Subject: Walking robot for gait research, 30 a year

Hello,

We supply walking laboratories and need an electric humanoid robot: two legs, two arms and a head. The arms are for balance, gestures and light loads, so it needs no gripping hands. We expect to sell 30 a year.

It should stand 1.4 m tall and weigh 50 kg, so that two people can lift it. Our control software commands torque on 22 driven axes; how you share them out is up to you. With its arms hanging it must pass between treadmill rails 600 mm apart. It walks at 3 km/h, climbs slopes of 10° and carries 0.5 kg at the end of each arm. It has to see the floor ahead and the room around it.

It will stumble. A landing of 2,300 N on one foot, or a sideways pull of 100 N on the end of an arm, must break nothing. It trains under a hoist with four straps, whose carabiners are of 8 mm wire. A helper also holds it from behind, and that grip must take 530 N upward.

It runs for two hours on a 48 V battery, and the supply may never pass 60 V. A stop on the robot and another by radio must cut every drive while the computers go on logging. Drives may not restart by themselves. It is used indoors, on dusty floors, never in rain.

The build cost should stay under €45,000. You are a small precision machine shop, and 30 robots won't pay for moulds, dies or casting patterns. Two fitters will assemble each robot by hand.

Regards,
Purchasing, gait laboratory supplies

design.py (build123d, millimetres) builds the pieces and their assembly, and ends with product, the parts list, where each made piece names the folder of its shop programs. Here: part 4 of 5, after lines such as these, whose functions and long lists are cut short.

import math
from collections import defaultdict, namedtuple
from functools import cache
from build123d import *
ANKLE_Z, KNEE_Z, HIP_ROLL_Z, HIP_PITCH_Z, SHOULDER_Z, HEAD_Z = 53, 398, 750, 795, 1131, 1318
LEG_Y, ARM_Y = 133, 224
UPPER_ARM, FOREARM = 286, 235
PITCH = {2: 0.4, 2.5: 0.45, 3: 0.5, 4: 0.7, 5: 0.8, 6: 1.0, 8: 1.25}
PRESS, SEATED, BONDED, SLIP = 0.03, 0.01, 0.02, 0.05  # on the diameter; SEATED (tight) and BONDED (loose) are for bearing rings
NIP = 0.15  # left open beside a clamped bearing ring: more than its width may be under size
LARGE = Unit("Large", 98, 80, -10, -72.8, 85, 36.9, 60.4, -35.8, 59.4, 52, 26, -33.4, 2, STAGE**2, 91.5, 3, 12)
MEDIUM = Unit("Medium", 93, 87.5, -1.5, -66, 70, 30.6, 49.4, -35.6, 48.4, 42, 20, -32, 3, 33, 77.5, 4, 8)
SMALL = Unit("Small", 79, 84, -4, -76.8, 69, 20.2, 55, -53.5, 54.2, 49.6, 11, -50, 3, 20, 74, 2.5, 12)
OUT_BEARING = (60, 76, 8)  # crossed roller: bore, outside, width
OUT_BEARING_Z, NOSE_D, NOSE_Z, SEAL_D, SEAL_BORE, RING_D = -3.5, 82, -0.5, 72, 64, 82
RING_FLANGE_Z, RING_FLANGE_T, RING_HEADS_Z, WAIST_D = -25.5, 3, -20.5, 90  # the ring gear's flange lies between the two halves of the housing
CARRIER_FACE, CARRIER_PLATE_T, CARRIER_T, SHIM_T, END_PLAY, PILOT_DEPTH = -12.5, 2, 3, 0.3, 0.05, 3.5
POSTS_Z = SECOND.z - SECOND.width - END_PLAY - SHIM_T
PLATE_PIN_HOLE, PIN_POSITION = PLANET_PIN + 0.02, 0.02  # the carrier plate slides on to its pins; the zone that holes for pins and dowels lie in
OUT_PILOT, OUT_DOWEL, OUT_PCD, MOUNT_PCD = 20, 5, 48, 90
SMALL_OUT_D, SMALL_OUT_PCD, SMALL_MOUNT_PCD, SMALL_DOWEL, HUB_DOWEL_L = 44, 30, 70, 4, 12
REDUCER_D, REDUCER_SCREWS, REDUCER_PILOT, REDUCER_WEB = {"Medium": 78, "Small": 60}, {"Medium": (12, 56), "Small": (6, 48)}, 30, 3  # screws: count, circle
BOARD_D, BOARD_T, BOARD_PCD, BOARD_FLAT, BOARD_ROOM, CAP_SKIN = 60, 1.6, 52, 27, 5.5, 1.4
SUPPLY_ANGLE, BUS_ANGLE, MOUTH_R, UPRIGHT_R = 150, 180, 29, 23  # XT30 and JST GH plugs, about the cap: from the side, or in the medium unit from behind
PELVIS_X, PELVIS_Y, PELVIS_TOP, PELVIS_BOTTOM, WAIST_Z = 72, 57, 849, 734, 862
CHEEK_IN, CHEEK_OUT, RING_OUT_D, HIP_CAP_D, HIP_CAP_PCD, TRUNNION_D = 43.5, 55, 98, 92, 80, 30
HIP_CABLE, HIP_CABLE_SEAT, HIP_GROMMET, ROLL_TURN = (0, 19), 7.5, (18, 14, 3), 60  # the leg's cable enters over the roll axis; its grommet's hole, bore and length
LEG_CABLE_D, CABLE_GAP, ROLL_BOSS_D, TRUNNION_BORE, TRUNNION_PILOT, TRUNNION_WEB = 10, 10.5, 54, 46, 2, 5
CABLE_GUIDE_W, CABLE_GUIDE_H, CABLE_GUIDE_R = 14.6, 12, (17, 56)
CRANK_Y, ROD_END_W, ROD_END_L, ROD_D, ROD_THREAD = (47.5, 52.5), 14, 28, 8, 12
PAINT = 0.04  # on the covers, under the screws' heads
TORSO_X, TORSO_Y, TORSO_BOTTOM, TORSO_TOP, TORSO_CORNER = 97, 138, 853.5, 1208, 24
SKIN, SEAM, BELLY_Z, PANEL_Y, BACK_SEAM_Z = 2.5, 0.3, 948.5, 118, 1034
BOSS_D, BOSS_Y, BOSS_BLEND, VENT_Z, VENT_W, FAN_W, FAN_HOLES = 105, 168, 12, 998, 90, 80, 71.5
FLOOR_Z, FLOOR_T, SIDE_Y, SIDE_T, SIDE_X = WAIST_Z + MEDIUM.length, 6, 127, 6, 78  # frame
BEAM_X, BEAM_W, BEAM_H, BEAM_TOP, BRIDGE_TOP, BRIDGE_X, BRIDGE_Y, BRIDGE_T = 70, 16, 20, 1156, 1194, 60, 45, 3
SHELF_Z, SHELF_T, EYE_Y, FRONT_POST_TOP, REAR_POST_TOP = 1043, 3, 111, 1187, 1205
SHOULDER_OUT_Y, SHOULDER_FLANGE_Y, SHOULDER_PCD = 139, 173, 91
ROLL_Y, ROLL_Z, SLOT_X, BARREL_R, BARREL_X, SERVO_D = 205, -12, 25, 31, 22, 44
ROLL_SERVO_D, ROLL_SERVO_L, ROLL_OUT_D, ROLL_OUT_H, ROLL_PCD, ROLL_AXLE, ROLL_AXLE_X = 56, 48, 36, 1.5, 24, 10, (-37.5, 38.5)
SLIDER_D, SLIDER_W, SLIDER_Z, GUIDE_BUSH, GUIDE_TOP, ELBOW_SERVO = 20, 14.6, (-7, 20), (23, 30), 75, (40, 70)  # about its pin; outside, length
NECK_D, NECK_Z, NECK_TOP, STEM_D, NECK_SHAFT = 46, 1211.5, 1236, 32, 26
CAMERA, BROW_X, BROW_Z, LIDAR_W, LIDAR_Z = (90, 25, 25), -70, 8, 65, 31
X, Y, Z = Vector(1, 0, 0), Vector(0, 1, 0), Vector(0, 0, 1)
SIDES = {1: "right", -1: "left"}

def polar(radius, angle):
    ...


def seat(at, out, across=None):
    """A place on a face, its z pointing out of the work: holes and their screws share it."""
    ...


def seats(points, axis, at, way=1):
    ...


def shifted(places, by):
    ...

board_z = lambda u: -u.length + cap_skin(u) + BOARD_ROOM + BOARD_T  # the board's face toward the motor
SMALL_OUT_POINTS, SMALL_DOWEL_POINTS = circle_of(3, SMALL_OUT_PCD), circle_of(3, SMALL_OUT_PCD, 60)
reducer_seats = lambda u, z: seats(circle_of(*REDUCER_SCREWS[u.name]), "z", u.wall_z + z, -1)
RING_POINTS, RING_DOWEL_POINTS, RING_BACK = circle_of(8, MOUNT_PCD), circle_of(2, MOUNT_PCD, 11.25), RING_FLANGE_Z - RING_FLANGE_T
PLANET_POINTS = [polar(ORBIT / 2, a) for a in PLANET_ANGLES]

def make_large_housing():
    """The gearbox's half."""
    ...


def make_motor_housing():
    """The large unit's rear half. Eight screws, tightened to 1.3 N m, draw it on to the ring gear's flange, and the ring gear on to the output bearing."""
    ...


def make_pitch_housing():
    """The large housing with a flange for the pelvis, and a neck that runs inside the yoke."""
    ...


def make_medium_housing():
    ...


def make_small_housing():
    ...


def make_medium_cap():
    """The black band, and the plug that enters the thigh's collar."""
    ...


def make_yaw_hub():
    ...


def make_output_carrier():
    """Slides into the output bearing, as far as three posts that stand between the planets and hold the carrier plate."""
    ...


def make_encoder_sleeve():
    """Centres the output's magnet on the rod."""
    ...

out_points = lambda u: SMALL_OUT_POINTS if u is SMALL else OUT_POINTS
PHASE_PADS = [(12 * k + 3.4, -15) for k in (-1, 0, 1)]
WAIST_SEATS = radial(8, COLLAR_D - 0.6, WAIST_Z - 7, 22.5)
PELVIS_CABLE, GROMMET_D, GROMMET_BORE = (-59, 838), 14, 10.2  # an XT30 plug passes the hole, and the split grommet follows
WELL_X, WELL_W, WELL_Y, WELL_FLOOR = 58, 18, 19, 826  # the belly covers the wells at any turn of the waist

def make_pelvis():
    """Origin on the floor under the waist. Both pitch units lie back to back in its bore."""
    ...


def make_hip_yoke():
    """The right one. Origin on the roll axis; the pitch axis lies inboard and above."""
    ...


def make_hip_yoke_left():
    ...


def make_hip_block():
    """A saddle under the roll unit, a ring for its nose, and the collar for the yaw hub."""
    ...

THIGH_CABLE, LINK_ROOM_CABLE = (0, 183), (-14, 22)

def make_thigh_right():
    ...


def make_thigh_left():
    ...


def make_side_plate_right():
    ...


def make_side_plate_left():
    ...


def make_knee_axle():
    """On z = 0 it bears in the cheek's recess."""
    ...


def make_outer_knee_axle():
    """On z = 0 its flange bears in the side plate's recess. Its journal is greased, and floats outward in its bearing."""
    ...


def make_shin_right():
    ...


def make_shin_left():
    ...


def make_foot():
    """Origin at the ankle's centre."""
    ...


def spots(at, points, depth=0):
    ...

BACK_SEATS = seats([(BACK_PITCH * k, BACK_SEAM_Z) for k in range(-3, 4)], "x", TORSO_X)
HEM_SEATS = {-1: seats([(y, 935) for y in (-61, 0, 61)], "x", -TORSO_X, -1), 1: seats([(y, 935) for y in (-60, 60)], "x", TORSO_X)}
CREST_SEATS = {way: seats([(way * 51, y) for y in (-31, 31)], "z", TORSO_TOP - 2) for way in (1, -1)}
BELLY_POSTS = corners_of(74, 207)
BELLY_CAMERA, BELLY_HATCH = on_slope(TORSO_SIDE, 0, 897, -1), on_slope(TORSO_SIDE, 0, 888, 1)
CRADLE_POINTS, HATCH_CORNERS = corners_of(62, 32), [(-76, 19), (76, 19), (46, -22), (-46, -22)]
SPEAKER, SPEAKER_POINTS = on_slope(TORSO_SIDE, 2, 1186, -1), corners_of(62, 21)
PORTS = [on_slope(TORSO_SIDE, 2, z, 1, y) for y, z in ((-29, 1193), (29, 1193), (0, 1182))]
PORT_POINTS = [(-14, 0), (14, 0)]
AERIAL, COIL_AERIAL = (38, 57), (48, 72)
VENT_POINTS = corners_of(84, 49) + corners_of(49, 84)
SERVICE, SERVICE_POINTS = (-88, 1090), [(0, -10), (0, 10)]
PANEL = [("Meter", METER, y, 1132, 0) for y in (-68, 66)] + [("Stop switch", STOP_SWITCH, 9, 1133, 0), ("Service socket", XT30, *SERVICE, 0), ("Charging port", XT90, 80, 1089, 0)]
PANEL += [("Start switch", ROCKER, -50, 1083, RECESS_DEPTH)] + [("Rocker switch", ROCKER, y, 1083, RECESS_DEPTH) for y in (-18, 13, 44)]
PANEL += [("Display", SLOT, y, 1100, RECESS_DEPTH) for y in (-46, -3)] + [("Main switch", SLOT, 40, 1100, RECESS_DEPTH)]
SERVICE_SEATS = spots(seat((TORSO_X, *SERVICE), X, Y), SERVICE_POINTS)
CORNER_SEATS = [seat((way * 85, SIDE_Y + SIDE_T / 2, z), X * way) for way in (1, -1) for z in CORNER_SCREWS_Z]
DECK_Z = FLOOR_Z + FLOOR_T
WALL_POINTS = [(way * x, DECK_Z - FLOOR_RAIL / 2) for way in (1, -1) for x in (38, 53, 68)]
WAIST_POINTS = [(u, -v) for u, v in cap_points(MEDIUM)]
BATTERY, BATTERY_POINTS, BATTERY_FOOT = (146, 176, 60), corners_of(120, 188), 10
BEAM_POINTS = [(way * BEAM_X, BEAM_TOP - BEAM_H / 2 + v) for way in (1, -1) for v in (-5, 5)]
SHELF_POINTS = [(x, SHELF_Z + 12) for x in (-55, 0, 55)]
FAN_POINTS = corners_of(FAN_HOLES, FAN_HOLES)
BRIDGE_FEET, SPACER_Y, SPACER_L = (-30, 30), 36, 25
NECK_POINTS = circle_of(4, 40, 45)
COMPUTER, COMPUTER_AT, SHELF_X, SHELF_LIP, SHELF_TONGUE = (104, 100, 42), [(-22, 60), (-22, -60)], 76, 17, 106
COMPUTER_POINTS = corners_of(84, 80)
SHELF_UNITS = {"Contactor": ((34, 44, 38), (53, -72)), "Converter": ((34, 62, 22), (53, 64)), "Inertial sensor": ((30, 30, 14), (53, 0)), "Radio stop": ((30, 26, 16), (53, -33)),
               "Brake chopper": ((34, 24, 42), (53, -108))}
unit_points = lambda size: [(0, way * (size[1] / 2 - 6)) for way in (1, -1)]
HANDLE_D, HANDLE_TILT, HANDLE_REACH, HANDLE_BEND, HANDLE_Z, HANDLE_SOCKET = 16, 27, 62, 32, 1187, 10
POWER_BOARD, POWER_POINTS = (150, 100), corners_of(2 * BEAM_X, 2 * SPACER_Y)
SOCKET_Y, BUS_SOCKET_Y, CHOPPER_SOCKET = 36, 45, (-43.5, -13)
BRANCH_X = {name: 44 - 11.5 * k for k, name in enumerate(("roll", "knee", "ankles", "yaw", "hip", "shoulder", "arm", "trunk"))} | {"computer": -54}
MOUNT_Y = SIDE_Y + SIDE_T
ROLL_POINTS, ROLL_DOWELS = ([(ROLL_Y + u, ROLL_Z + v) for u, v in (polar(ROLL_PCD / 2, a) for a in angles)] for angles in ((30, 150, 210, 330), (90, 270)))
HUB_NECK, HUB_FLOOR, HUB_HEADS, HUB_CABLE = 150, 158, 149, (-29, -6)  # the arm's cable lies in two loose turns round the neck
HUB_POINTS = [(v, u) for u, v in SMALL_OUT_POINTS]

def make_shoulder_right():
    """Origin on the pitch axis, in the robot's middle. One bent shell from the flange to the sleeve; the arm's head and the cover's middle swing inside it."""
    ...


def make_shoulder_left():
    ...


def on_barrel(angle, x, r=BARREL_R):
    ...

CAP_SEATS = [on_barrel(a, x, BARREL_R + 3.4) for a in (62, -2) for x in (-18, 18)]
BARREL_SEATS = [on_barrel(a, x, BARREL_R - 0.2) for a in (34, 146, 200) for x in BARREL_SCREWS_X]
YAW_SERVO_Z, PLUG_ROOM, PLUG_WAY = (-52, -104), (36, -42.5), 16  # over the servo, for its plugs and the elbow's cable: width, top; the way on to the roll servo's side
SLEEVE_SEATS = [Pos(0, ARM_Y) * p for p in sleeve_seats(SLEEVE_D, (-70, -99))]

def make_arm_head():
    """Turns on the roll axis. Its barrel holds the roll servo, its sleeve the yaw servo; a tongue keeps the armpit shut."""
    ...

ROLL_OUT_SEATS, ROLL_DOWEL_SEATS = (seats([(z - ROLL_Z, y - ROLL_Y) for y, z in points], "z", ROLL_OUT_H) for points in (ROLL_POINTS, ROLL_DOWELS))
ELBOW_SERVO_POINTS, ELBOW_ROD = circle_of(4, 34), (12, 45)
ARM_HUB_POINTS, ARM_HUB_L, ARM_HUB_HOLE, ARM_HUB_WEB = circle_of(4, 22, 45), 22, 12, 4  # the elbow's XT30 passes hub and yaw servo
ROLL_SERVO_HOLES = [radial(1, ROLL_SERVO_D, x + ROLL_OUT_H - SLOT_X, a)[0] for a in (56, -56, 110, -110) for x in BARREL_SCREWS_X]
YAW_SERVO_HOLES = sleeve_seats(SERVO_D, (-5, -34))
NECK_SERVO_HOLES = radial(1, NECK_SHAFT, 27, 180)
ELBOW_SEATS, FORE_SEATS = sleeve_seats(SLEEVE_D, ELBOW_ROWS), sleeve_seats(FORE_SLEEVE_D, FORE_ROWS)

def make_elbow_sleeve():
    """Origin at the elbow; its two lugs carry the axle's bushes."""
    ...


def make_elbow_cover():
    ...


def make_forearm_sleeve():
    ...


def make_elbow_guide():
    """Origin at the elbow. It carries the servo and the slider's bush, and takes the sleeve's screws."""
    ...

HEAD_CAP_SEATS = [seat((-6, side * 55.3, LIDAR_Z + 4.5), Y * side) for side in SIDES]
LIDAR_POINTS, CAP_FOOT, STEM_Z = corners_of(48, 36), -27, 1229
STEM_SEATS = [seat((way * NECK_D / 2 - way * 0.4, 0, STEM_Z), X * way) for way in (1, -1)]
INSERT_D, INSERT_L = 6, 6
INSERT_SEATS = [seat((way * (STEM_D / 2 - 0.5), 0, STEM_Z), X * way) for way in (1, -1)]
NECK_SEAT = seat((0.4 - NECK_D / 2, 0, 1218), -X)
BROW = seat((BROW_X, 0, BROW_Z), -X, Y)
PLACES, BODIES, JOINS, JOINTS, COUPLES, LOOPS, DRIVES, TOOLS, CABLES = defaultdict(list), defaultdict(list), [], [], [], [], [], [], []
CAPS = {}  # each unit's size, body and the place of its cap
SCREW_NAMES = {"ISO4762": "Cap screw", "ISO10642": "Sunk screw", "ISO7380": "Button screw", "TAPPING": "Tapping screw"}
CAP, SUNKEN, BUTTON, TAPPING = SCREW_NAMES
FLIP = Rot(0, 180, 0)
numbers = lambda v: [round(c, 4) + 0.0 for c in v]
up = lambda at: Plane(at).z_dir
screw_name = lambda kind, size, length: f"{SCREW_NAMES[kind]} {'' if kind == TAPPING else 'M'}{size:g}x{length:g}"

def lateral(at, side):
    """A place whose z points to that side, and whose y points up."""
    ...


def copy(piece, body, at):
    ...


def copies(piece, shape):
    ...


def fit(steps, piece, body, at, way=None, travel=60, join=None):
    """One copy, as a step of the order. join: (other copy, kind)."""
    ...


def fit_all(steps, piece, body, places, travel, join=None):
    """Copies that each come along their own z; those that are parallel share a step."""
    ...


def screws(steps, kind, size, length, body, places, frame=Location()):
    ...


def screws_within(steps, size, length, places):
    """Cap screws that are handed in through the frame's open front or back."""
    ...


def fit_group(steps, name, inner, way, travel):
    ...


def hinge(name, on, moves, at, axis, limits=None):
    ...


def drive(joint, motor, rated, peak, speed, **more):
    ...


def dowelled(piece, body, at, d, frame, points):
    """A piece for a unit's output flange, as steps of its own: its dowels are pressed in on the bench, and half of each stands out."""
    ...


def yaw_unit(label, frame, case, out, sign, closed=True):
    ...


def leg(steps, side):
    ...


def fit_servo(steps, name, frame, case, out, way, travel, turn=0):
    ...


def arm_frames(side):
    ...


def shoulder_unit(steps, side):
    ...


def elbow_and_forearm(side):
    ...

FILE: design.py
def arm(steps, side):
    s, (shoulder, shared, elbow, _) = SIDES[side], arm_frames(side)
    head, upper, axis, back = f"{s} arm head", f"{s} upper arm", up(shoulder), Plane(shoulder).x_dir
    inner, fork = dowelled(f"Shoulder {s}", f"{s} shoulder", shoulder, SMALL_DOWEL, shoulder * seat((0, side * SHOULDER_OUT_Y, 0), Y * side, Z), SMALL_DOWEL_POINTS)
    fit(inner, "Cable bush", f"{s} shoulder", shoulder * seats([HUB_CABLE], "y", side * HUB_NECK, side)[0], -Y * side, 20, (fork, "press"))
    fit_group(steps, f"{s} shoulder", inner, Y * side, 35)
    screws(steps, BUTTON, 5, 20, f"{s} shoulder", seats(HUB_POINTS, "y", side * HUB_HEADS, side), shoulder)
    inner = []
    fit(inner, "Arm head", head, shared)
    roll = shoulder * seat((SLOT_X - ROLL_OUT_H, side * ROLL_Y, ROLL_Z), X, Z)
    motor = fit_servo(inner, "Roll", roll, head, f"{s} shoulder", back, 60)
    screws(inner, SUNKEN, 3, 8, head, BARREL_SEATS, shared)
    fit(inner, "Shoulder cap", head, shared, up(shared * on_barrel(50, 0)), 30)
    screws(inner, BUTTON, 3, 6, head, CAP_SEATS, shared)
    hinge(f"{s} shoulder roll", f"{s} shoulder", head, roll.position, back * side, (-10, 120))
    drive(f"{s} shoulder roll", motor, 10, 30, 240)
    yaw = shoulder * Pos(0, side * ARM_Y, YAW_SERVO_Z[1]) * FLIP
    motor = fit_servo(inner, "Yaw", yaw, head, upper, -axis, 70)
    screws(inner, BUTTON, 3, 10, head, SLEEVE_SEATS, shared)
    hub = fit(inner, "Arm hub", upper, yaw * Pos(0, 0, 2) * FLIP, -axis, 10)
    screws(inner, CAP, 3, 10, upper, seats(ARM_HUB_POINTS, "z", 2 + ARM_HUB_WEB), yaw)
    fit(inner, "Small grommet", upper, yaw * Pos(0, 0, 2 + ARM_HUB_WEB), -axis, 25, (hub, "press"))
    fit(inner, "Upper tube", upper, elbow, -axis, 30, (hub, "glue"))
    hinge(f"{s} arm yaw", head, upper, yaw.position, axis * side, (-90, 90))
    drive(f"{s} arm yaw", motor, 5, 14, 300)
    fit_group(inner, f"{s} elbow group", elbow_and_forearm(side), -axis, 120)
    screws(inner, BUTTON, 3, 10, upper, ELBOW_SEATS, elbow)
    fit_group(steps, f"{s} arm", inner, Y * side, 60)
    cheek = lambda points, x: [shoulder * p for p in seats([(side * y, z) for y, z in points], "x", x)]
    fit(steps, "Roll axle", f"{s} shoulder", cheek([(ROLL_Y, ROLL_Z)], ROLL_AXLE_X[0])[0], back, 80, (fork, "glue"))
    fit_all(steps, "Pull dowel 4x12", f"{s} shoulder", cheek(ROLL_DOWELS, SLOT_X - 7), 20, (fork, "glue"))
    fit_all(steps, screw_name(BUTTON, 4, 12), f"{s} shoulder", cheek(ROLL_POINTS, SLOT_X + 3.5), 30)
    for way, hand in SIDES.items():
        fit(steps, f"Cap wing {hand}", f"{s} shoulder", shared, back * side * way, 15, (fork, "glue"))


def frame_of_torso():
    steps, here = [], Location()
    fit(steps, "Floor plate", "torso", Pos(0, 0, FLOOR_Z))
    for side in SIDES:
        inner, at = [], lateral((0, side * SIDE_Y, 0), side)
        fit(inner, "Frame side", "torso", at)
        fit(inner, "Fan", "torso", at * Pos(0, VENT_Z) * FLIP, -Y * side, 10)
        screws(inner, SUNKEN, 4, 16, "torso", seats(FAN_POINTS, "z", SIDE_T), at * Pos(0, VENT_Z))
        fit_group(steps, f"{SIDES[side]} frame side", inner, Y * side, 30)
        screws(steps, SUNKEN, 4, 14, "torso", seats(WALL_POINTS, "z", SIDE_T), at)
    for way in (1, -1):
        fit(steps, "Beam", "torso", Pos(way * BEAM_X, 0, BEAM_TOP), Z, 30)
    for side in SIDES:
        screws(steps, SUNKEN, 4, 12, "torso", seats(BEAM_POINTS, "y", side * MOUNT_Y, side))
    return steps


def electrics(steps):
    fit(steps, "Battery", "torso", Pos(0, 0, DECK_Z), -X, 160)
    screws_within(steps, 4, 16, seats(BATTERY_POINTS, "z", DECK_Z + BATTERY_FOOT))
    under = BEAM_TOP - BEAM_H - SPACER_L
    for p in POWER_POINTS:
        steps.append({"put": [copy("Spacer", "torso", Pos(*p, under))], "path": [[0, 0, -8], [math.copysign(120, p[0]), 0, 0]]})
    steps.append({"put": [copy("Power board", "torso", Pos(0, 0, under - BOARD_T))], "path": [[0, 0, -25], [200, 0, 0]]})
    screws_within(steps, 3, 8, seats(POWER_POINTS, "z", under - BOARD_T, -1))
    inner, top = [], SHELF_Z + SHELF_T
    fit(inner, "Shelf", "torso", Location())
    for piece, at, points in [("Computer", p, COMPUTER_POINTS) for p in COMPUTER_AT] + [(name, p, unit_points(size)) for name, (size, p) in SHELF_UNITS.items()]:
        fit(inner, piece, "torso", Pos(*at, top), Z, 10)
        screws(inner, CAP, 3, 8, "torso", seats(points, "z", SHELF_Z, -1), Pos(*at))
    fit_group(steps, "shelf", inner, X, 180)
    for side in SIDES:
        screws(steps, SUNKEN, 3, 10, "torso", seats(SHELF_POINTS, "y", side * MOUNT_Y, side))


def head_group():
    steps, at = [], Pos(0, 0, HEAD_Z)
    frame = fit(steps, "Head frame", "head", at)
    fit_all(steps, "Threaded insert", "head", shifted(INSERT_SEATS, -INSERT_L), 10, (frame, "glue"))
    fit(steps, "Depth camera", "head", at * BROW, -X, 30)
    screws(steps, CAP, 3, 8, "head", [p * FLIP for p in spots(BROW, [(-22.5, 0), (22.5, 0)], CAMERA[2] + 3)], at)
    steps.append({"put": [copy("Lidar", "head", at * Pos(0, 0, LIDAR_Z))], "path": [[0, 0, -36], [120, 0, 0]]})
    screws(steps, CAP, 3, 10, "head", seats(LIDAR_POINTS, "z", LIDAR_Z + 5), at)
    fit(steps, "Head cap", "head", at, Z, 90)
    screws(steps, TAPPING, 2.9, 9.5, "head", HEAD_CAP_SEATS, at)
    return steps


def covers(steps):
    here = Location()
    for side, s in SIDES.items():
        inner, at = [], Pos(AERIAL[0], side * AERIAL[1], TORSO_TOP)
        fit(inner, f"Side shell {s}", "torso", here)
        fit(inner, "Blade aerial", "torso", at, Z, 10)
        fit(inner, "Aerial nut", "torso", at * Pos(0, 0, -SKIN - 3.2), -Z, 8)
        fit_group(steps, f"{s} side shell", inner, Y * side, 150)
        screws(steps, CAP, 3, 12, "torso", [seat((p.position.X, side * p.position.Y, p.position.Z), up(p)) for p in CORNER_SEATS])
        at = lateral((0, side * MOUNT_Y, VENT_Z), side)
        fit(steps, "Vent plate", "torso", at, Y * side, 10)
        screws(steps, SUNKEN, 3, 10, "torso", seats(VENT_POINTS, "z", TORSO_Y - MOUNT_Y), at)
    inner = []
    fit(inner, "Chest panel", "torso", here)
    fit(inner, "Loudspeaker", "torso", SPEAKER * Pos(0, 0, -SKIN) * FLIP, -up(SPEAKER), 5)
    screws(inner, BUTTON, 3, 8, "torso", spots(SPEAKER, SPEAKER_POINTS))
    fit_group(steps, "chest", inner, -X, 70)
    fit(steps, "Back panel", "torso", here, X, 20)
    inner = []
    wall = fit(inner, "Control panel", "torso", here)
    for piece, _, y, z, sunk in PANEL:
        at = seat((TORSO_X - sunk, y, z), X, Y)
        fit(inner, piece, "torso", at, *((-X, 10) if (y, z) == SERVICE else (X, 20, (wall, "snap"))))
    fit(inner, "Switch guard", "torso", PLACES["Stop switch"][0] * Pos(0, 0, PAINT), X, 10, (wall, "glue"))
    screws(inner, BUTTON, 2.5, 6, "torso", shifted(SERVICE_SEATS, PAINT))
    for at in PORTS:
        fit(inner, "Data socket", "torso", at * Pos(0, 0, -SKIN) * FLIP, -up(at), 5)
        screws(inner, BUTTON, 3, 8, "torso", spots(at, PORT_POINTS))
    fit_group(steps, "control panel", inner, X, 70)
    screws(steps, BUTTON, 3, 6, "torso", shifted(BACK_SEATS, PAINT))
    for way in (1, -1):
        screws(steps, TAPPING, 2.9, 9.5, "torso", shifted(HEM_SEATS[way], PAINT))
        screws(steps, CAP, 3, 16, "torso", CREST_SEATS[way])
    inner = []
    handle = fit(inner, "Handle", "torso", Pos(BEAM_X, 0, HANDLE_Z) * Rot(0, -HANDLE_TILT, 0))
    for side in SIDES:
        fit(inner, "Rear post", "torso", Pos(BEAM_X, side * EYE_Y, BEAM_TOP), -Vector(*polar(1, HANDLE_TILT)).rotate(Axis.X, 90), 15, (handle, "weld"))
        fit(steps, "Front post", "torso", Pos(-BEAM_X, side * EYE_Y, BEAM_TOP), Z, 45)
    fit_group(steps, "handle", inner, Z, 50)
    for piece, x, z in (("Eye bolt M8x50", -BEAM_X, FRONT_POST_TOP), ("Eye bolt M8x70", BEAM_X, REAR_POST_TOP)):
        fit_all(steps, piece, "torso", [Pos(x, side * EYE_Y, z) for side in SIDES], 75)


def robot():
    steps, here, waist = [], Location(), seat((0, 0, WAIST_Z), -Z, X)
    pelvis = fit(steps, "Pelvis", "pelvis", here)
    hinge("waist", "pelvis", "torso", waist.position, Z, (-45, 45))
    fit_group(steps, "waist unit", yaw_unit("waist", waist, "torso", "pelvis", 1, closed=False), Z, 16)
    screws(steps, SUNKEN, 4, 10, "pelvis", WAIST_SEATS)
    for side in SIDES:
        fit(steps, "Grommet", "pelvis", seats([PELVIS_CABLE], "y", side * PELVIS_Y, side)[0], Y * side, 10, (pelvis, "press"))
        leg(steps, side)

    inner, wall = [], BELLY_CAMERA * Pos(0, 0, -SKIN)
    fit(inner, "Belly", "torso", here)
    fit(inner, "Depth camera", "torso", wall, -up(wall), 20)
    fit(inner, "Camera cradle", "torso", wall, -up(wall), 28)
    screws(inner, TAPPING, 2.9, 9.5, "torso", spots(BELLY_CAMERA, CRADLE_POINTS))
    fit(inner, "Belly hatch", "torso", BELLY_HATCH, up(BELLY_HATCH), 5)
    screws(inner, TAPPING, 2.9, 9.5, "torso", spots(BELLY_HATCH, HATCH_CORNERS))
    fit_group(steps, "belly", inner, Z, 100)
    fit_group(steps, "frame", frame_of_torso(), Z, 20)
    screws(steps, SUNKEN, 4, 35, "torso", seats(WAIST_POINTS, "z", DECK_Z))
    screws(steps, TAPPING, 2.9, 13, "torso", seats(BELLY_POSTS, "z", DECK_Z))
    electrics(steps)
    for side in SIDES:
        shoulder_unit(steps, side)

    inner = []
    fit(inner, "Bridge", "torso", here)
    motor = fit_servo(inner, "Neck", Pos(0, 0, BRIDGE_TOP - BRIDGE_T), "torso", "head", -Z, 35)
    fit(inner, "Neck ring", "torso", here, Z, 35)
    screws(inner, SUNKEN, 3, 25, "torso", seats(NECK_POINTS, "z", NECK_Z - 0.7))
    fit_group(steps, "bridge", inner, Z, 30)
    screws(steps, CAP, 4, 10, "torso", seats([(way * BEAM_X, y) for way in (1, -1) for y in BRIDGE_FEET], "z", BEAM_TOP + BRIDGE_T))
    covers(steps)
    for side in SIDES:
        arm(steps, side)
    fit(steps, "Neck", "head", here, Z, 20)
    screws(steps, SUNKEN, 4, 14, "head", [NECK_SEAT])
    fit_group(steps, "head", head_group(), Z, 20)
    screws(steps, SUNKEN, 4, 12, "head", STEM_SEATS)
    hinge("neck", "torso", "head", (0, 0, NECK_Z), Z, (-60, 60))
    drive("neck", motor, 2, 5, 180)
    harness()
    return steps


def tree(joints):
    """The joints, each after the one that carries it."""
    done, bodies = [], {"pelvis"}
    while len(done) < len(joints):
        done += [j for j in joints if j["on"] in bodies and j["moves"] not in bodies]
        bodies |= {j["moves"] for j in done}
    return done


# ================================================================ harness
def cable(d, *runs, finish="black rubber"):
    """runs: (body, place, points), one after another."""
    stops = [(body, (at * Pos(*p)).position) for body, at, points in runs for p in points]
    heading = lambda a, b: (stops[min(b, len(stops) - 1)][1] - stops[max(a, 0)][1]).normalized()
    ways = [heading(k - 1, k + 1) if k in (0, len(stops) - 1) else (heading(k - 1, k) + heading(k, k + 1)).normalized() for k in range(len(stops))]
    CABLES.append({"d": d, "finish": finish, "through": [[body, numbers(p), numbers(way)] for (body, p), way in zip(stops, ways)]})


PLUG_PITCH, TAB_PITCH = 2.5, 7  # JST XH plugs; the tabs of a 21 x 15 rocker switch


def twin_lead(run, apart, pins=(-0.5, 0.5)):
    """A red and a black wire side by side, from two pins of a plug, counted from its middle, to two tabs."""
    body, at, points = run
    for way, pin, colour in zip((-1, 1), pins, ("red", "black")):
        aside = [pin * PLUG_PITCH] + [way * PLUG_PITCH / 2] * (len(points) - 3) + [way * TAB_PITCH / 2] * 2
        cable(1.5, (body, at, [Vector(p) + apart * by for p, by in zip(points, aside)]), finish=f"{colour} rubber")


POWER_TOP = BEAM_TOP - BEAM_H - SPACER_L
COMPUTER_TOP = SHELF_Z + SHELF_T + COMPUTER[2]
STUDS, PANEL_SOCKETS_X = [(30, 0), (46, 0)], 58
PANEL_SOCKETS = {"converter": 33, "meter": 22, "panel": 8.5, "stop switch": -7.5, "contactor coil": -31.5, "start switch": -43}  # y
RADIO_SOCKET, HOLDING_SOCKET = (68, -16), (68, 8)
socket = lambda branch, side=1, y=SOCKET_Y: (BRANCH_X[branch], side * y, POWER_TOP + 4)
panel_socket = lambda name, side=1: (PANEL_SOCKETS_X, side * PANEL_SOCKETS[name], POWER_TOP + 4)


def unit_leads(label, fork):
    """A unit's three motor leads, and the tails to its two plugs from where its cable forks."""
    u, body, at = CAPS[label]
    top = board_z(u) - BOARD_T
    for k, (x, y) in zip((1, 0, -1), PHASE_PADS):
        cable(2, (body, at, [(2.2 * k, 5 - u.stator_d / 2, u.stator_z - u.stator_l), (2.2 * k, -BOARD_FLAT - 1.6, top - 1.4), (-0.7 * x, y - 8, top - 2.6), (-x, y, top - 1)]))
    for d, angle in ((4, SUPPLY_ANGLE), (2.5, BUS_ANGLE)):
        way = [(UPRIGHT_R, top - 4), (UPRIGHT_R - 1, -u.length - 5)] if u is MEDIUM else [(MOUTH_R, top - 2.8), (u.stator_d / 2 - 1, top - 4.5)]
        cable(d, (body, at, [(*polar(r, angle), z) for r, z in way]), (body, *fork[1:]))

def leg_harness(side):
    s, here = SIDES[side], Location()
    run = lambda body, z, *points, y0=LEG_Y: (body, here, [(x, side * (y0 + y), z + h) for x, y, h in points])
    torso, pelvis = (lambda *points, body=body: run(body, 0, *points, y0=0) for body in ("torso", "pelvis"))
    yoke, block = (lambda *points, part=part: run(f"{s} hip {part}", HIP_ROLL_Z, *points) for part in ("yoke", "block"))
    thigh, shin = (lambda *points, part=part: run(f"{s} {part}", KNEE_Z, *points) for part in ("thigh", "shin"))
    for d, branch, y in ((6, "roll", SOCKET_Y), (6, "knee", SOCKET_Y), (6, "ankles", SOCKET_Y), (5, "yaw", SOCKET_Y), (2.5, "roll", BUS_SOCKET_Y)):
        cable(d, torso(socket(branch, y=y), (BRANCH_X[branch] + 2, y + 1, 1130), ((BRANCH_X[branch] + 50) / 2, 44, 1140), (52, 54, 1132)))
    # In the belly each leg's cable goes half round the waist unit on the far side, so that it only opens and closes as the waist turns.
    well, lying, mouth = -WELL_X + 5 * side, CHEEK_IN - LARGE.length - LEG_CABLE_D / 2 - 0.2, polar(CABLE_GUIDE_R[1] + 3, 225)
    cable(LEG_CABLE_D, torso((52, 54, 1132), (58, 64, 1116), (68, 58, 1094), (78, 38, 1070), (79, 30, 1046), (84 + 4 * side, 22, 1018), (84 + 4 * side, -4, 980), (82, -30, 946), (62, -56, 922), (30, -70, 904), (-5, -68, 888), (-38, -52, 876),
                    (well, -26, 868)), pelvis((well, -4, 855), (well - 3 * side, 9, 842.5), (-59, 26, 838), (-59, 46, 838), (-59, 60, 838), (-68, 80, 840), (-92, 96, 838)),
          yoke((-126, -18, 76), (-128, -5, 42), (-100, 0, 25), (-75, 0, 22.5), (-62, *HIP_CABLE)),
          block((-51.7, -1.5, 11.4), (-44.7, -5.7, 1.4), (lying, -11.8, -9.6), *((lying, *polar(r, 225)) for r in (28, 42)), (lying, *mouth)))
    # It passes the hip roll whole, in its sleeve: one bend of radius 30 through the hollow trunnion, 27 at the end of the range, and out through the guide.
    unit_leads(f"{s} hip roll", block((-34, *mouth), (-37, -49, -48)))
    cable(9, block((lying, *mouth), (-40, -50, -49), (-32, -66, -62), (-14, -86, -80)), thigh((0, -100, 228), (0, -94, 196), (0, -76, 178)))
    unit_leads(f"{s} knee crank", thigh((0, -76, 178)))
    cable(8, thigh((0, -76, 178), (0, -60, 183), (0, -47, 183), (0, -30, 183)))
    cable(5, thigh((0, -30, 183), (4, -14, 183), (10, -2, 184)))
    unit_leads(f"{s} hip yaw", thigh((10, -2, 184)))
    cable(6, thigh((0, -30, 183), (-6, -8, 187), (-12, 14, 186), (*LINK_ROOM_CABLE, 171), (-20, 24, 160), (-36, 22, 143), (-42, 18, 120), (-34, 15, 96), (-28, 12, 72), (-20, -4, 52), (0, -16, 28)),
          shin((4, -16, -10), (-4, -16, -44), (-5, -8, -62), (-7, 3, -75), (-20, 4, -82), (-33, 4, -97), (-36, 4, -114), (-30, 3, -132), (-28, 1, -140), (-29, -4, -148), (-32, -6, -154)))
    cable(6, shin((-32, -6, -154), (-31, -18, -152), (-27, -37, -149)))
    unit_leads(f"{s} outer crank", shin((-27, -37, -149)))
    cable(6, shin((-32, -6, -154), (-32, 14, -154), (-31, 30, -155), (-27, 37, -159)))
    unit_leads(f"{s} inner crank", shin((-27, 37, -159)))
    cable(6, torso(socket("hip"), (-6, 38, 1132), (-30, 44, 1138), (-52, 54, 1122), (-56, 52, 1102), (-58, 24, 1098), (-59, 7, 1089), (-60, 3.5, 1072), (-58, 3.5, 1044), (-70, 6, 1034), (-82, 10, 1015), (-83, 16, 982),
                   (-77, 25, 963), (-58, 34, 960.5), (0, 38, 960.5), (52, 24, 960.5), (68, 14, 951), (68, 26, 918), (62, 22, 886), (58, 7, 862)), pelvis((WELL_X - 1, 3.5, 846), (51, 3.5, 826)))
    unit_leads(f"{s} hip pitch", pelvis((51, 3.5, 826)))


def arm_harness(side):
    s, (shoulder, _, _, _) = SIDES[side], arm_frames(side)
    run = lambda body, at, *points: (body, at, [(x, side * y, z) for x, y, z in points])
    torso = lambda *points: run("torso", Location(), *points)
    cable(5, torso(socket("shoulder"), (-14, 38, 1135), (-14, 43, 1160), (-4, 47, 1175)))
    unit_leads(f"{s} shoulder pitch", torso((-4, 47, 1175)))
    # Two loose turns round the shoulder's neck: they close by 8 in radius as the arm goes from back to overhead, and take up what the roll gives back.
    turns = [(-u, 143.2 + 0.25 * k, -v) for k in range(1, 18) for v, u in [polar(37.5 - 0.45 * k, 45 * k)]]
    cable(4, torso(socket("arm"), (-28, 39, 1132), (-42, 52, 1128), (-47, 62, 1108), (-36, 88, 1096), (-16, 110, 1093), (0, 123, 1088), (0, 130, 1088), (0, 138, 1088), (-3, 142, 1091), (-12, 143.2, 1095.5), *((x, y, SHOULDER_Z + z) for x, y, z in turns[:8])),
          run(f"{s} shoulder", shoulder, *turns[8:], (-27, 148.5, -10.5), (-28.5, 154, -5), (-28.5, 163, -2), (-28, 178, 0)),
          run(f"{s} arm head", shoulder, (-28, 197, 1), (-27.5, 208, -1), (-26.5, 216, -7)))
    cable(4, run(f"{s} arm head", shoulder, (-2, 215, -38.5), (-5, 216, -46), (-11, 218, YAW_SERVO_Z[0])))
    cable(4, run(f"{s} arm head", shoulder, (2, 215, -38.5), (1, 220, -46), (0, ARM_Y, -60), (0, ARM_Y, -100)), run(f"{s} upper arm", shoulder, (0, ARM_Y, -116), (8, ARM_Y, -130), (6, ARM_Y, GUIDE_TOP + ELBOW_SERVO[1] - UPPER_ARM)))


def harness():
    torso = lambda *points: ("torso", Location(), points)
    for side in SIDES:
        leg_harness(side)
        arm_harness(side)
        twin_lead(torso(socket("computer", side, BUS_SOCKET_Y), (-58, side * 54, 1120), (-64, side * 70, 1104), (-81, side * 98, 1076), (-81, side * 104, 1034), (-41, side * 116, 1026)), Y)  # fan
        cable(2.5, torso((20, side * 76, COMPUTER_TOP), (44, side * 80, 1100), (48, side * 70, 1160), (AERIAL[0], side * AERIAL[1], TORSO_TOP - 7)))  # aerial
        cable(4, torso(socket("computer", side), (-57, side * 42, 1128), (-60, side * 58, 1118), (-54, side * 68, COMPUTER_TOP)))  # 12 V for the computers
        for branch in ("hip", "shoulder", "arm", "trunk"):
            cable(2.5, torso(socket(branch, side, BUS_SOCKET_Y), (BRANCH_X[branch] - 1, side * 43, 1124), (BRANCH_X[branch] - 3, side * 39, 1132)))  # CAN into the branch's sleeve
        cable(2.5, torso(panel_socket("meter", side), (68, side * 25, 1126), (83, side * 50, 1128), (86, side * 62, 1132)))  # meter
        cable(3, torso((10, side * 46, COMPUTER_TOP), (40, side * 64, 1096), (46, side * 66, 1150), (62, side * 52, 1172), (68, side * 33, 1186)))  # data socket
    cable(3, torso(socket("computer", 1, 26), (-60, 34, 1130), (-64, 58, 1124), (-64, 76, COMPUTER_TOP)))  # the right CAN buses, to the motion computer
    cable(3, torso(socket("computer", -1, 26), (-51, -18, 1132), (-52, 20, 1142), (-54, 60, 1132), (-55, 82, 1110), (-54, 88, COMPUTER_TOP)))  # the left ones, to the same
    cable(4, torso((10, 26, COMPUTER_TOP), (10, 16, 1099), (10, 0, 1103), (10, -16, 1099), (10, -26, COMPUTER_TOP)), finish="blue rubber")  # Ethernet between the computers
    battery_top = DECK_Z + BATTERY_FOOT + BATTERY[2]
    cable(6, torso((60, -14, battery_top), (76, -12, 1034), (80, -14, 1052), (78, -44, 1064), (70, -62, 1068)), finish="red rubber")  # battery to contactor
    cable(6, torso((53, -72, 1083), (50, -66, 1106), (46, -52, 1128), (38, -22, 1138), (*STUDS[0], POWER_TOP + 4)), finish="red rubber")  # contactor to board
    cable(6, torso((60, 14, battery_top), (76, 12, 1034), (80, 10, 1052), (76, 6, 1085), (77, 4, 1108), (76, 3, 1121), (66, 2, 1128), (*STUDS[1], POWER_TOP + 4)))  # return
    cable(6, torso((*CHOPPER_SOCKET, POWER_TOP + 4), (-40, -16, 1136), (0, -30, 1142), (40, -48, 1146), (50, -80, 1120), (53, -108, COMPUTER_TOP)))  # brake chopper
    cable(5, torso((66, 60, battery_top), (80, 40, 1032), (80, 20, 1044), (80, 56, 1070), (86, 80, 1089)), finish="red rubber")  # charging port
    cable(3.5, torso((66, 30, battery_top), (78, 20, 1036), (80, 18, 1056), (78, 28, 1090), (81, 37, 1100)), finish="red rubber")  # battery's second output to the main switch
    cable(3.5, torso((81, 44, 1100), (70, 50, 1094), (60, 54, 1068)), finish="red rubber")  # main switch to converter
    cable(4, torso(panel_socket("converter"), (58, 40, 1128), (56, 58, 1116), (53, 70, 1068)))  # converter to board
    cable(3, torso((*RADIO_SOCKET, POWER_TOP + 4), (76, -20, 1122), (80, -28, 1100), (62, -33, 1062)))  # radio stop
    cable(3, torso(panel_socket("stop switch"), (72, -2, 1130), (86, 9, 1133)))  # stop switch
    cable(3, torso(panel_socket("contactor coil"), (60, -42, 1128), (60, -60, 1114), (60, -80, 1083)))  # contactor's coil
    cable(3, torso((*HOLDING_SOCKET, POWER_TOP + 4), (63, 2, 1129), (62, -30, 1130), (63, -56, 1118), (65, -84, 1083)))  # its auxiliary contacts
    panel_pins = iter((pin, 2) for pin in range(-2, 2))  # the service socket and each key have a pin of their own, and share the return
    for piece, _, y, z, sunk in PANEL:
        if piece == "Display":  # on the pack's own voltage: the main switch's output, and the return of its lamp
            twin_lead(torso((81, 44, 1100), (71, 34, 1099), (70, y + 12, 1099), (TORSO_X - sunk - 11, y, z)), Z)
        if piece in ("Start switch", "Rocker switch", "Service socket"):
            plug, pins = ("start switch", (-0.5, 0.5)) if piece == "Start switch" else ("panel", next(panel_pins))
            twin_lead(torso(panel_socket(plug), (70, y / 1.8, 1124), (79, y / 1.2, 1110), (76, y, z + 3), (TORSO_X - sunk - 11, y, z)), Y, pins)
    cable(2.5, torso((-66, 0, POWER_TOP + 4), (-77, 8, 1120), (-80, 30, 1102), (-66, 42, COMPUTER_TOP)))  # keys, and the contactor's mirror contact, to the motion computer
    cable(2.5, torso((-54, 0, POWER_TOP + 4), (-46, 26, 1134), (-36, 54, 1118), (-30, 52, 1100), (-13, 32, COMPUTER_TOP)))  # 12 V into the lidar's split lead
    cable(3, torso((38, 0, 1052), (34, 4, 1060), (30, 16, 1062)))  # inertial sensor
    twin_lead(torso((-66, 30, COMPUTER_TOP), (-84, 26, 1110), (-86, 14, 1160), (-73, 0, 1179)), Y)  # loudspeaker
    cable(4, torso((-74, 30, 1060), (-84, 32, 1044), (-84, 30, 975), (-68, 14, 952), (-58, -22, 922), (-58, -30, 907)))  # belly camera
    cable(5, torso(socket("trunk", -1), (-40, -40, 1132), (-46, -54, 1116), (-40, -46, 1098), (-24, -6, 1092), (-16, 0, 1044), (30, 0, 1034), (78, 0, 1028), (80, 0, 974), (62, 2, 961), (40, 4, 960.5)))
    unit_leads("waist", torso((40, 4, 960.5)))
    cable(4, torso(socket("trunk"), (-34, 32, 1132), (-20, 20, 1138), (-14, 14, 1145)))  # neck
    for d, y, points in ((5, 3.5, [(6, 14, -58), (16, 40, -40), (26, 30, -12), (32.5, 12, 14)]), (4.5, -3.5, [(-2, -14, -58), (-14, -42, -40), (-34, -38, -4), (-45, -35, 8)])):  # lidar, head camera
        cable(d, torso((-20, 9 * y, COMPUTER_TOP), (-40, 15 * y, 1102), (-40, 15 * y, 1124), (-14, 3 * y, 1134), (0, y, 1150), (0, y, 1200)), ("head", Pos(0, 0, HEAD_Z), [(0, y, -90), (0, y, -70), *points]))
    x, y = COIL_AERIAL
    coil = [(x + u, v - y, TORSO_TOP + 1.75 * k) for k in range(25) for u, v in [polar(3.5, 90 * k)]]
    cable(1.2, torso((46, -38, 1062), (44, -46, 1092), (46, -66, 1108), (x, -y, 1135), (x, -y, TORSO_TOP - 3), *coil), finish="steel")  # the radio stop's aerial


HARD_ALU, ALU, SHEET_ALU, TOUGH_STEEL, GEAR_STEEL = "aluminium 7075-T6", "aluminium 6061-T6", "aluminium 5052-H32", "alloy steel 42CrMo4", "case-hardening steel 16MnCr5"
SILVER, BLACK, GREY, WHITE, STEEL, STAINLESS, BLACKENED = "aluminium", "black anodised", "#8c8f93 anodised", "#eceef0 paint", "steel", "stainless steel", "blackened steel"


def made(material, finish):
    return {"material": material, "finish": finish}


def bought(name, finish, grams=None, tapped_holes=None, **more):
    return {"bought": name, "finish": finish, **({"grams": grams} if grams else {}), **({"threads": tapped_holes} if tapped_holes else {}), **more}


def threads(size, depth, places, male=False):
    return [{"male": male, "d": size, "pitch": PITCH[size], "from": numbers(p.position), "to": numbers(p.position - up(p) * depth)} for p in places]


ROLL_SERVO = "servo actuator 48 V with driver and encoders, 56 x 50, hollow, sockets in its end and its side, strain wave size 14, 100:1, 10 / 30 N m, 70 N m momentary"
YAW_SERVO = "servo actuator 48 V with driver and encoders, 44 x 54, bore 12, 50:1, 5 / 14 N m, 25 N m momentary"
LINEAR_SERVO = "linear servo actuator 48 V with driver and encoder, 40 x 70, ball screw, stroke 22, 0.7 / 2 kN"
NECK_SERVO = "servo actuator 48 V with driver and encoders, 52 x 46, bore 16, 36:1, 2 / 5 N m"
PIECES = {
    "Hip yoke": made(HARD_ALU, SILVER),
    "Hip yoke left": made(HARD_ALU, SILVER),
    "Hip block": made(HARD_ALU, SILVER),
    "Thigh right": made(HARD_ALU, SILVER),
    "Thigh left": made(HARD_ALU, SILVER),
    "Side plate right": made(HARD_ALU, SILVER),
    "Side plate left": made(HARD_ALU, SILVER),
    "Shin right": made(HARD_ALU, SILVER),
    "Shin left": made(HARD_ALU, SILVER),
    "Knee axle": made(HARD_ALU, SILVER),
    "Outer knee axle": made(TOUGH_STEEL, BLACKENED),
    "Yaw hub": made(HARD_ALU, SILVER),
    "Output carrier": made(HARD_ALU, SILVER),
    "Large housing": made(HARD_ALU, SILVER),
    "Motor housing": made(HARD_ALU, SILVER),
    "Medium housing": made(HARD_ALU, SILVER),
    "Small housing": made(HARD_ALU, SILVER),
    "Shoulder right": made(HARD_ALU, SILVER),
    "Shoulder left": made(HARD_ALU, SILVER),
    "Arm head": made(HARD_ALU, SILVER),
    "Elbow sleeve": made(HARD_ALU, SILVER),
    "Forearm sleeve": made(HARD_ALU, SILVER),
    "Elbow guide": made(HARD_ALU, SILVER),
    "Elbow cover": made(SHEET_ALU, SILVER),
    "Encoder sleeve": made(ALU, SILVER),
    "Pelvis": made(HARD_ALU, BLACK),
    "Foot": made(HARD_ALU, BLACK),
    "Pitch housing": made(HARD_ALU, BLACK),
    "Medium cap": made(HARD_ALU, BLACK),
    "Front hip cap": made(ALU, BLACK),
    "Rear hip cap": made(ALU, BLACK),
    "Large cap": made(ALU, BLACK),
    "Roll cap": made(ALU, SILVER),
    "Small cap": made(ALU, BLACK),
    "Upper tube": made(ALU, BLACK),
    "Forearm tube": made(ALU, BLACK),
    "Floor plate": made(ALU, SILVER),
    "Frame side": made(ALU, SILVER),
    "Beam": made(ALU, SILVER),
    "Front post": made(ALU, SILVER),
    "Rear post": made(ALU, SILVER),
    "Handle": made(ALU, SILVER),
    "Arm hub": made(ALU, SILVER),
    "Neck": made(ALU, SILVER),
    "Neck ring": made(ALU, SILVER),
    "Shoulder mount": made(ALU, GREY),
    "Bridge": made(SHEET_ALU, SILVER),
    "Shelf": made(SHEET_ALU, SILVER),
    "Shin hatch": made(SHEET_ALU, SILVER),
    "Large motor wall": made(HARD_ALU, SILVER),
    "Large rotor cup": made(HARD_ALU, SILVER),
    "Large rotor shaft": made(GEAR_STEEL, STEEL),
    "Large encoder rod": made("stainless steel 303", STAINLESS),
    "Large stator": bought("frameless motor 85 x 36.9, 48 V, 2.5 / 8.3 N m", "copper", 470),
    "Large rotor": bought("frameless motor 85 x 36.9, 48 V, 2.5 / 8.3 N m", STEEL, 130),
    "Medium motor wall": made(HARD_ALU, SILVER),
    "Medium rotor cup": made(HARD_ALU, SILVER),
    "Medium rotor shaft": made(TOUGH_STEEL, STEEL),
    "Medium encoder rod": made("stainless steel 303", STAINLESS),
    "Medium stator": bought("frameless motor 70 x 30.6, 48 V, 1.3 / 4.05 N m", "copper", 260),
    "Medium rotor": bought("frameless motor 70 x 30.6, 48 V, 1.3 / 4.05 N m", STEEL, 70),
    "Medium reducer case": bought("hollow planetary reducer 33:1, 78 x 32, with crossed roller output, 130 N m", STEEL, 380, threads(4, 10, reducer_seats(MEDIUM, REDUCER_WEB))),
    "Medium reducer output": bought("hollow planetary reducer 33:1, 78 x 32, with crossed roller output, 130 N m", STAINLESS, 190, threads(5, 12, seats(out_points(MEDIUM), "z", 0))),
    "Medium reducer input": bought("hollow planetary reducer 33:1, 78 x 32, with crossed roller output, 130 N m", STEEL, 15),
    "Small motor wall": made(HARD_ALU, SILVER),
    "Small rotor cup": made(HARD_ALU, SILVER),
    "Small rotor shaft": made(TOUGH_STEEL, STEEL),
    "Small encoder rod": made("stainless steel 303", STAINLESS),
    "Small stator": bought("frameless motor 69 x 20.2, 48 V, 0.66 / 2.46 N m", "copper", 180),
    "Small rotor": bought("frameless motor 69 x 20.2, 48 V, 0.66 / 2.46 N m", STEEL, 40),
    "Small reducer case": bought("hollow planetary reducer 20:1, 60 x 50, with crossed roller output, 50 N m", STEEL, 290, threads(4, 10, reducer_seats(SMALL, REDUCER_WEB))),
    "Small reducer output": bought("hollow planetary reducer 20:1, 60 x 50, with crossed roller output, 50 N m", STAINLESS, 110, threads(5, 12, seats(out_points(SMALL), "z", 0))),
    "Small reducer input": bought("hollow planetary reducer 20:1, 60 x 50, with crossed roller output, 50 N m", STEEL, 20),
    "First carrier": made(TOUGH_STEEL, STEEL),
    "Carrier plate": made(TOUGH_STEEL, STEEL),
    "Ring gear": made(TOUGH_STEEL, STEEL),
    "Knee crank": made(TOUGH_STEEL, STEEL),
    "Seal sleeve": made(TOUGH_STEEL, STEEL),
    "Roll axle": made(TOUGH_STEEL, STEEL),
    "Elbow slider": made(TOUGH_STEEL, STEEL),
    "Elbow link": made(TOUGH_STEEL, BLACKENED),
    "Ankle cross": made(TOUGH_STEEL, BLACKENED),
    "Knee link": made(TOUGH_STEEL, BLACKENED),
    "Roll trunnion": made(TOUGH_STEEL, BLACKENED),
    "Pitch pin": made(GEAR_STEEL, BLACKENED),
    "Ankle crank": made("stainless steel 304", STAINLESS),
    "Planet": made(GEAR_STEEL, STEEL),
    "First planet": made(GEAR_STEEL, STEEL),
    "First planet pin": made(GEAR_STEEL, STEEL),
    "Second sun": made(GEAR_STEEL, STEEL),
    "Roll pin": made(GEAR_STEEL, STEEL),
    "Link pin 6x14": made(GEAR_STEEL, STEEL),
    "Link pin 6x12": made(GEAR_STEEL, STEEL),
    "Elbow axle": made(GEAR_STEEL, STEEL),
    "Link pin 12x30": made(GEAR_STEEL, STEEL),
    "Outer push rod": made("stainless steel 303", STAINLESS),
    "Inner push rod": made("stainless steel 303", STAINLESS),
    "Sole": made("rubber NR", "black rubber"),
    "Belly": made("ASA", WHITE),
    "Belly hatch": made("ASA", WHITE),
    "Side shell right": made("ASA", WHITE),
    "Side shell left": made("ASA", WHITE),
    "Chest panel": made("ASA", WHITE),
    "Control panel": made("ASA", WHITE),
    "Back panel": made("ASA", WHITE),
    "Camera cradle": made("ASA", "black plastic"),
    "Cable guide": made("ASA", "black plastic"),
    "Vent plate": made("resin", WHITE),
    "Ball": made("resin", "black plastic"),
    "Shoulder cap": made("resin", "black plastic"),
    "Cap wing right": made("resin", "black plastic"),
    "Cap wing left": made("resin", "black plastic"),
    "Head cap": made("resin", "black paint"),
    "Head frame": made("resin", "#c4c6c9 paint"),
    "Driver board": made("FR4", "green plastic"),
    "Upright driver board": made("FR4", "green plastic"),
    "Power board": made("FR4", "green plastic"),
    "Output bearing inner ring": bought("crossed roller bearing 60 x 76 x 8, full complement, static rating 11.7 kN", STEEL, 30),
    "Output bearing outer ring": bought("crossed roller bearing 60 x 76 x 8, full complement, static rating 11.7 kN", STEEL, 60),
    "Rotor bearing inner ring": bought("BEARING 6801", STEEL),
    "Rotor bearing outer ring": bought("BEARING 6801", STEEL),
    "Rod bearing inner ring": bought("miniature ball bearing MR74 ZZ, 4 x 7 x 2.5", STEEL, 0.1),
    "Rod bearing outer ring": bought("miniature ball bearing MR74 ZZ, 4 x 7 x 2.5", STEEL, 0.2),
    "Pivot bearing inner ring": bought("sealed full-complement ball bearing 6805, 25 x 37 x 7, static rating 4.9 kN", STEEL, 9),
    "Pivot bearing outer ring": bought("sealed full-complement ball bearing 6805, 25 x 37 x 7, static rating 4.9 kN", STEEL, 15),
    "Roll bearing inner ring": bought("sealed ball bearing 6810, 50 x 65 x 7, static rating 6.1 kN", STEEL, 20),
    "Roll bearing outer ring": bought("sealed ball bearing 6810, 50 x 65 x 7, static rating 6.1 kN", STEEL, 30),
    "Knee bearing inner ring": bought("maintenance-free spherical plain bearing GE12, ISO 12240-1, 12 x 22 x 10, static rating 28 kN", STEEL, 9),
    "Knee bearing outer ring": bought("maintenance-free spherical plain bearing GE12, ISO 12240-1, 12 x 22 x 10, static rating 28 kN", STEEL, 8),
    "Shaft seal": bought("rotary lip seal 64 x 72 x 3, NBR", "black rubber", 4, material="rubber NBR"),
    "Needle bearing 8": bought("full-complement needle bearing, 13 loose needle rollers DIN 5402 2.5 x 7.8, static rating 8 kN", STEEL, 3.9),
    "First planet needles": bought("full-complement needle bearing, 23 loose needle rollers DIN 5402 1.5 x 5.8, static rating 7 kN", STEEL, 1.9),
    "Needle bearing 10": bought("drawn cup needle bearing HK1010", STEEL, 4),
    "Needle bearing 12": bought("drawn cup needle bearing HK1210", STEEL, 5),
    "Planet pin 8x20": bought("bearing roller 8 x 20, 100Cr6, ground to h5", STEEL, 8),
    "Dowel 5x12": bought("ISO2338 5x12", STEEL),
    "Dowel 5x16": bought("pull dowel DIN 7979 D 5 x 16, thread M3", STEEL, 2, threads(3, 6, [Pos(0, 0, 16)])),
    "Pull dowel 4x12": bought("pull dowel DIN 7979 D 4 x 12, thread M2.5", STEEL, 1, threads(2.5, 5, [Pos(0, 0, 12)])),
    "Dowel 4x12": bought("ISO2338 4x12", STEEL),
    "Dowel 4x8": bought("ISO2338 4x8", STEEL),
    "Set screw": bought("ISO4026 M5x6", BLACKENED),
    "Bush": bought("wrapped PTFE-lined bronze bush 12 x 14 x 8", "bronze", 2),
    "Bush 6": bought("wrapped PTFE-lined bronze bush 6 x 8 x 6", "bronze", 1),
    "Bush 10": bought("wrapped PTFE-lined bronze bush 10 x 12 x 8", "bronze", 2),
    "Bush 20": bought("wrapped PTFE-lined bronze bush 20 x 23 x 30", "bronze", 23),
    "Thrust washer 8": bought("PTFE-lined bronze thrust washer 8 x 14 x 0.9", "bronze", 0.7),
    "Thrust washer 10": bought("PTFE-lined bronze thrust washer 10 x 20 x 0.9", "bronze", 1.5),
    "Thrust washer 12": bought("PTFE-lined bronze thrust washer 12 x 20 x 0.9", "bronze", 1.5),
    "Planet washer 8": bought("hardened thrust washer 8 x 16 x 0.3, spring steel", STEEL, 0.35),
    "Planet washer 10": bought("hardened thrust washer 10 x 16 x 0.3, spring steel", STEEL, 0.3),
    "Wide washer": bought("washer ISO 7093 M5", STAINLESS, 1.5),
    "Rotor encoder magnet": bought("axial nonius encoder ring 30 x 15 x 2, two tracks of 32 and 31 pole pairs, on a steel back", "dark grey plastic", 5),
    "Output encoder magnet": bought("encoder magnet 4 x 2, diametric", "nickel", 0.2),
    "Rod end eye": bought("high-misalignment rod end M6, male", STAINLESS, 14, threads(6, 17, [seat((0, 0, -ROD_END_L), -Z)], True)),
    "Rod end ball": bought("high-misalignment rod end M6, male", STAINLESS, 6),
    "Roll servo case": bought(ROLL_SERVO, BLACK, 400, threads(3, 6, ROLL_SERVO_HOLES)),
    "Roll servo output": bought(ROLL_SERVO, STEEL, 120, threads(4, 10, ROLL_OUT_SEATS)),
    "Yaw servo case": bought(YAW_SERVO, BLACK, 230, threads(3, 6, YAW_SERVO_HOLES)),
    "Yaw servo output": bought(YAW_SERVO, STEEL, 50, threads(3, 8, seats(ARM_HUB_POINTS, "z", 2))),
    "Elbow servo case": bought(LINEAR_SERVO, BLACK, 260, threads(3, 8, seats(ELBOW_SERVO_POINTS, "z", 0, -1))),
    "Elbow servo output": bought(LINEAR_SERVO, STEEL, 35, threads(8, 10, [Location()], True)),
    "Neck servo case": bought(NECK_SERVO, BLACK, 230, threads(3, 6, seats(NECK_POINTS, "z", 0))),
    "Neck servo output": bought(NECK_SERVO, STEEL, 60, threads(4, 5, NECK_SERVO_HOLES)),
    "Battery": bought("lithium battery pack 48 V 12 Ah, 80 A peak, with protection board, thermistor, 60 A fuse, a second output fused at 5 A and a charging input with diode and 10 A fuse", "#27457a plastic", 3300),
    "Computer": bought("embedded computer 12 V 35 W, with fan, four CAN FD ports and two Ethernet ports", "dark grey paint", 560, threads(3, 8, seats(COMPUTER_POINTS, "z", 0, -1))),
    "Contactor": bought("DC contactor 60 V 80 A, coil 12 V 2 W, with precharge and two auxiliary contacts (one closes, one opens)", "black plastic", 150, threads(3, 8, seats(unit_points(SHELF_UNITS["Contactor"][0]), "z", 0, -1))),
    "Converter": bought("DC-DC converter 48 V to 12 V, 120 W", SILVER, 90, threads(3, 8, seats(unit_points(SHELF_UNITS["Converter"][0]), "z", 0, -1))),
    "Inertial sensor": bought("inertial sensor 5 V 0.5 W, USB", "#c8641e paint", 20, threads(3, 8, seats(unit_points(SHELF_UNITS["Inertial sensor"][0]), "z", 0, -1))),
    "Radio stop": bought("radio stop receiver 12 V 0.5 W, with a relay that opens when the signal is lost", "black plastic", 18, threads(3, 8, seats(unit_points(SHELF_UNITS["Radio stop"][0]), "z", 0, -1))),
    "Brake chopper": bought("brake chopper with resistor, 57 V, 2.2 ohm, 1.5 kW for 0.5 s", SILVER, 70, threads(3, 8, seats(unit_points(SHELF_UNITS["Brake chopper"][0]), "z", 0, -1))),
    "Fan": bought("fan 80 x 20, 12 V 2 W", "black plastic", 60, threads(4, 20, seats(FAN_POINTS, "z", 0, -1))),
    "Loudspeaker": bought("loudspeaker 70 x 28, 4 ohm 3 W", "black plastic", 22, threads(3, 7, seats(SPEAKER_POINTS, "z", 0, -1))),
    "Data socket": bought("panel-mount USB socket with lead", "black plastic", 12, threads(3, 8, seats(PORT_POINTS, "z", 0, -1))),
    "Meter": bought("snap-in panel meter 60 V", "black plastic", 18),
    "Display": bought("snap-in battery gauge 60 V", "black plastic", 6),
    "Stop switch": bought("snap-in stop switch, two poles, 24 V 6 A", "#b0202a plastic", 10),
    "Switch guard": bought("self-adhesive switch guard 42 x 18, clear", "clear", 2, material="PC"),
    "Main switch": bought("snap-in lit rocker switch 60 V 6 A", "#0f6a48 plastic", 7),
    "Rocker switch": bought("snap-in rocker switch 21 x 15, 6 A", "black plastic", 4),
    "Start switch": bought("snap-in momentary rocker switch 21 x 15, 6 A", "black plastic", 4),
    "Service socket": bought("flanged XT30 socket", "black plastic", 4, threads(2.5, 4, seats(SERVICE_POINTS, "z", -SKIN))),
    "Charging port": bought("snap-in XT90 charging socket with cap", "#e9b54a plastic", 20),
    "Blade aerial": bought("blade aerial 2.4 / 5 GHz, M6 stud", "white plastic", 6, threads(6, 7, [Location()], True)),
    "Aerial nut": bought("ISO4035 M6", STAINLESS),
    "Spacer": bought("hexagon spacer M3 x 25, male and female", "brass", 4, threads(3, 8, [FLIP]) + threads(3, 6, [Pos(0, 0, SPACER_L) * FLIP], True)),
    "Eye bolt M8x50": bought("lifting eye bolt M8 x 50, stainless", STAINLESS, 66, threads(8, 50, [Location()], True)),
    "Eye bolt M8x70": bought("lifting eye bolt M8 x 70, stainless", STAINLESS, 73, threads(8, 70, [Location()], True)),
    "Depth camera": bought("stereo depth camera 90 x 25 x 25, USB 5 V 3 W", "#1a1c20 plastic", 72, threads(3, 6.5, seats([(-22.5, 0), (22.5, 0)], "z", -CAMERA[2], -1))),
    "Lidar": bought("lidar 65 x 65 x 60, 12 V 7 W", "#16283c plastic", 265, threads(3, 6, seats(LIDAR_POINTS, "z", 0))),
    "Small grommet": bought("split cable grommet 12 x 5, EPDM", "black rubber", 0.7, material="rubber EPDM"),
    "Grommet": bought("split cable grommet 14 x 10, EPDM", "black rubber", 1, material="rubber EPDM"),
    "Hip grommet": bought("split cable grommet 18 x 14, EPDM", "black rubber", 1, material="rubber EPDM"),
    "Cable bush": bought("split cable bush 14 x 10 x 6, EPDM", "black rubber", 0.6, material="rubber EPDM"),
    "Threaded insert": bought("bonded brass insert M4 x 6, knurled", "brass", 1, threads(4, INSERT_L, [Pos(0, 0, INSERT_L)])),
}


def all_pieces():
    pieces = {name: entry if "bought" in entry else {"folder": name.lower().replace(" ", "_"), **entry} for name, entry in PIECES.items()}
    for kind, title in SCREW_NAMES.items():
        pieces |= {name: bought(name.replace(title, kind), BLACKENED) for name in PLACES if name.startswith(title)}
    return pieces


def close_holes(face, register, points, z, band=None):
    """A drawing's note: reamed holes that lie true to a face and a register, each given by a point as (diameter, z). band: the register's own."""
    datums = [numbers((*polar(d / 2, 75), h)) for d, h in (face, register)]
    return {"general": "ISO 2768-mK", "datums": datums,
            "features": [{"at": numbers((*p, z)), "size": "H7", "position": PIN_POSITION} for p in points] + [{"at": datums[1], "size": band}] * bool(band)}


TOLERANCES = {
    "Output carrier": close_holes((OUT_BEARING[0] - 2, -NIP), (OUT_BEARING[0] - PRESS, OUT_BEARING_Z), PLANET_POINTS, CARRIER_FACE / 2),
    "Carrier plate": close_holes((40, POSTS_Z), (35, POSTS_Z - CARRIER_PLATE_T / 2), PLANET_POINTS, POSTS_Z - CARRIER_PLATE_T / 2),
    "Ring gear": close_holes((MOUNT_PCD, RING_FLANGE_Z), (RING_D - SLIP, RING_HEADS_Z), RING_DOWEL_POINTS, RING_FLANGE_Z - RING_FLANGE_T / 2, "h7"),
    **{name: close_holes((MOUNT_PCD, RING_FLANGE_Z + NIP), (RING_D, RING_HEADS_Z), RING_DOWEL_POINTS, RING_FLANGE_Z + 3, "H7") for name in ("Large housing", "Pitch housing")},
}


def stride(side, lift):
    s, other = SIDES[side], SIDES[-side]
    return {f"{s} hip pitch": 45 * lift, f"{s} knee": 70 * lift, f"{s} ankle pitch": 25 * lift, f"{s} hip roll": 6 * lift, f"{s} ankle roll": -6 * lift, f"{s} hip yaw": -10 * lift,
            f"{other} shoulder pitch": 40 * lift, f"{other} elbow": 30 * lift, f"{s} shoulder pitch": -20 * lift, f"{s} shoulder roll": 12 * lift, f"{other} shoulder roll": 12 * lift, "waist": 10 * side * lift, "neck": -10 * side * lift}


def wave(lift, swing):
    return {"left shoulder pitch": 75 * lift, "left shoulder roll": 45 * lift, "left elbow": 40 * lift, "left arm yaw": 35 * swing, "right arm yaw": 20 * swing, "neck": 35 * lift, "waist": 20 * lift}


if __name__ == "__main__":
    order = robot()
    assembly = Compound(children=[
        *copies("Hip yoke", make_hip_yoke()),  # Hip yoke
        *copies("Hip yoke left", make_hip_yoke_left()),  # Hip yoke left
        *copies("Hip block", make_hip_block()),  # Hip block
        *copies("Thigh right", make_thigh_right()),  # Thigh right
        *copies("Thigh left", make_thigh_left()),  # Thigh left
        *copies("Side plate right", make_side_plate_right()),  # Side plate right
        *copies("Side plate left", make_side_plate_left()),  # Side plate left
        *copies("Shin right", make_shin_right()),  # Shin right
        *copies("Shin left", make_shin_left()),  # Shin left
        *copies("Knee axle", make_knee_axle()),  # Knee axle
        *copies("Outer knee axle", make_outer_knee_axle()),  # Outer knee axle
        *copies("Yaw hub", make_yaw_hub()),  # Yaw hub
        *copies("Output carrier", make_output_carrier()),  # Output carrier
        *copies("Large housing", make_large_housing()),  # Large housing
        *copies("Motor housing", make_motor_housing()),  # Motor housing
        *copies("Medium housing", make_medium_housing()),  # Medium housing
        *copies("Small housing", make_small_housing()),  # Small housing
        *copies("Shoulder right", make_shoulder_right()),  # Shoulder right
        *copies("Shoulder left", make_shoulder_left()),  # Shoulder left
        *copies("Arm head", make_arm_head()),  # Arm head
        *copies("Elbow sleeve", make_elbow_sleeve()),  # Elbow sleeve
        *copies("Forearm sleeve", make_forearm_sleeve()),  # Forearm sleeve
        *copies("Elbow guide", make_elbow_guide()),  # Elbow guide
        *copies("Elbow cover", make_elbow_cover()),  # Elbow cover
        *copies("Encoder sleeve", make_encoder_sleeve()),  # Encoder sleeve
        *copies("Pelvis", make_pelvis()),  # Pelvis
        *copies("Foot", make_foot()),  # Foot
        *copies("Pitch housing", make_pitch_housing()),  # Pitch housing
        *copies("Medium cap", make_medium_cap()),  # Medium cap
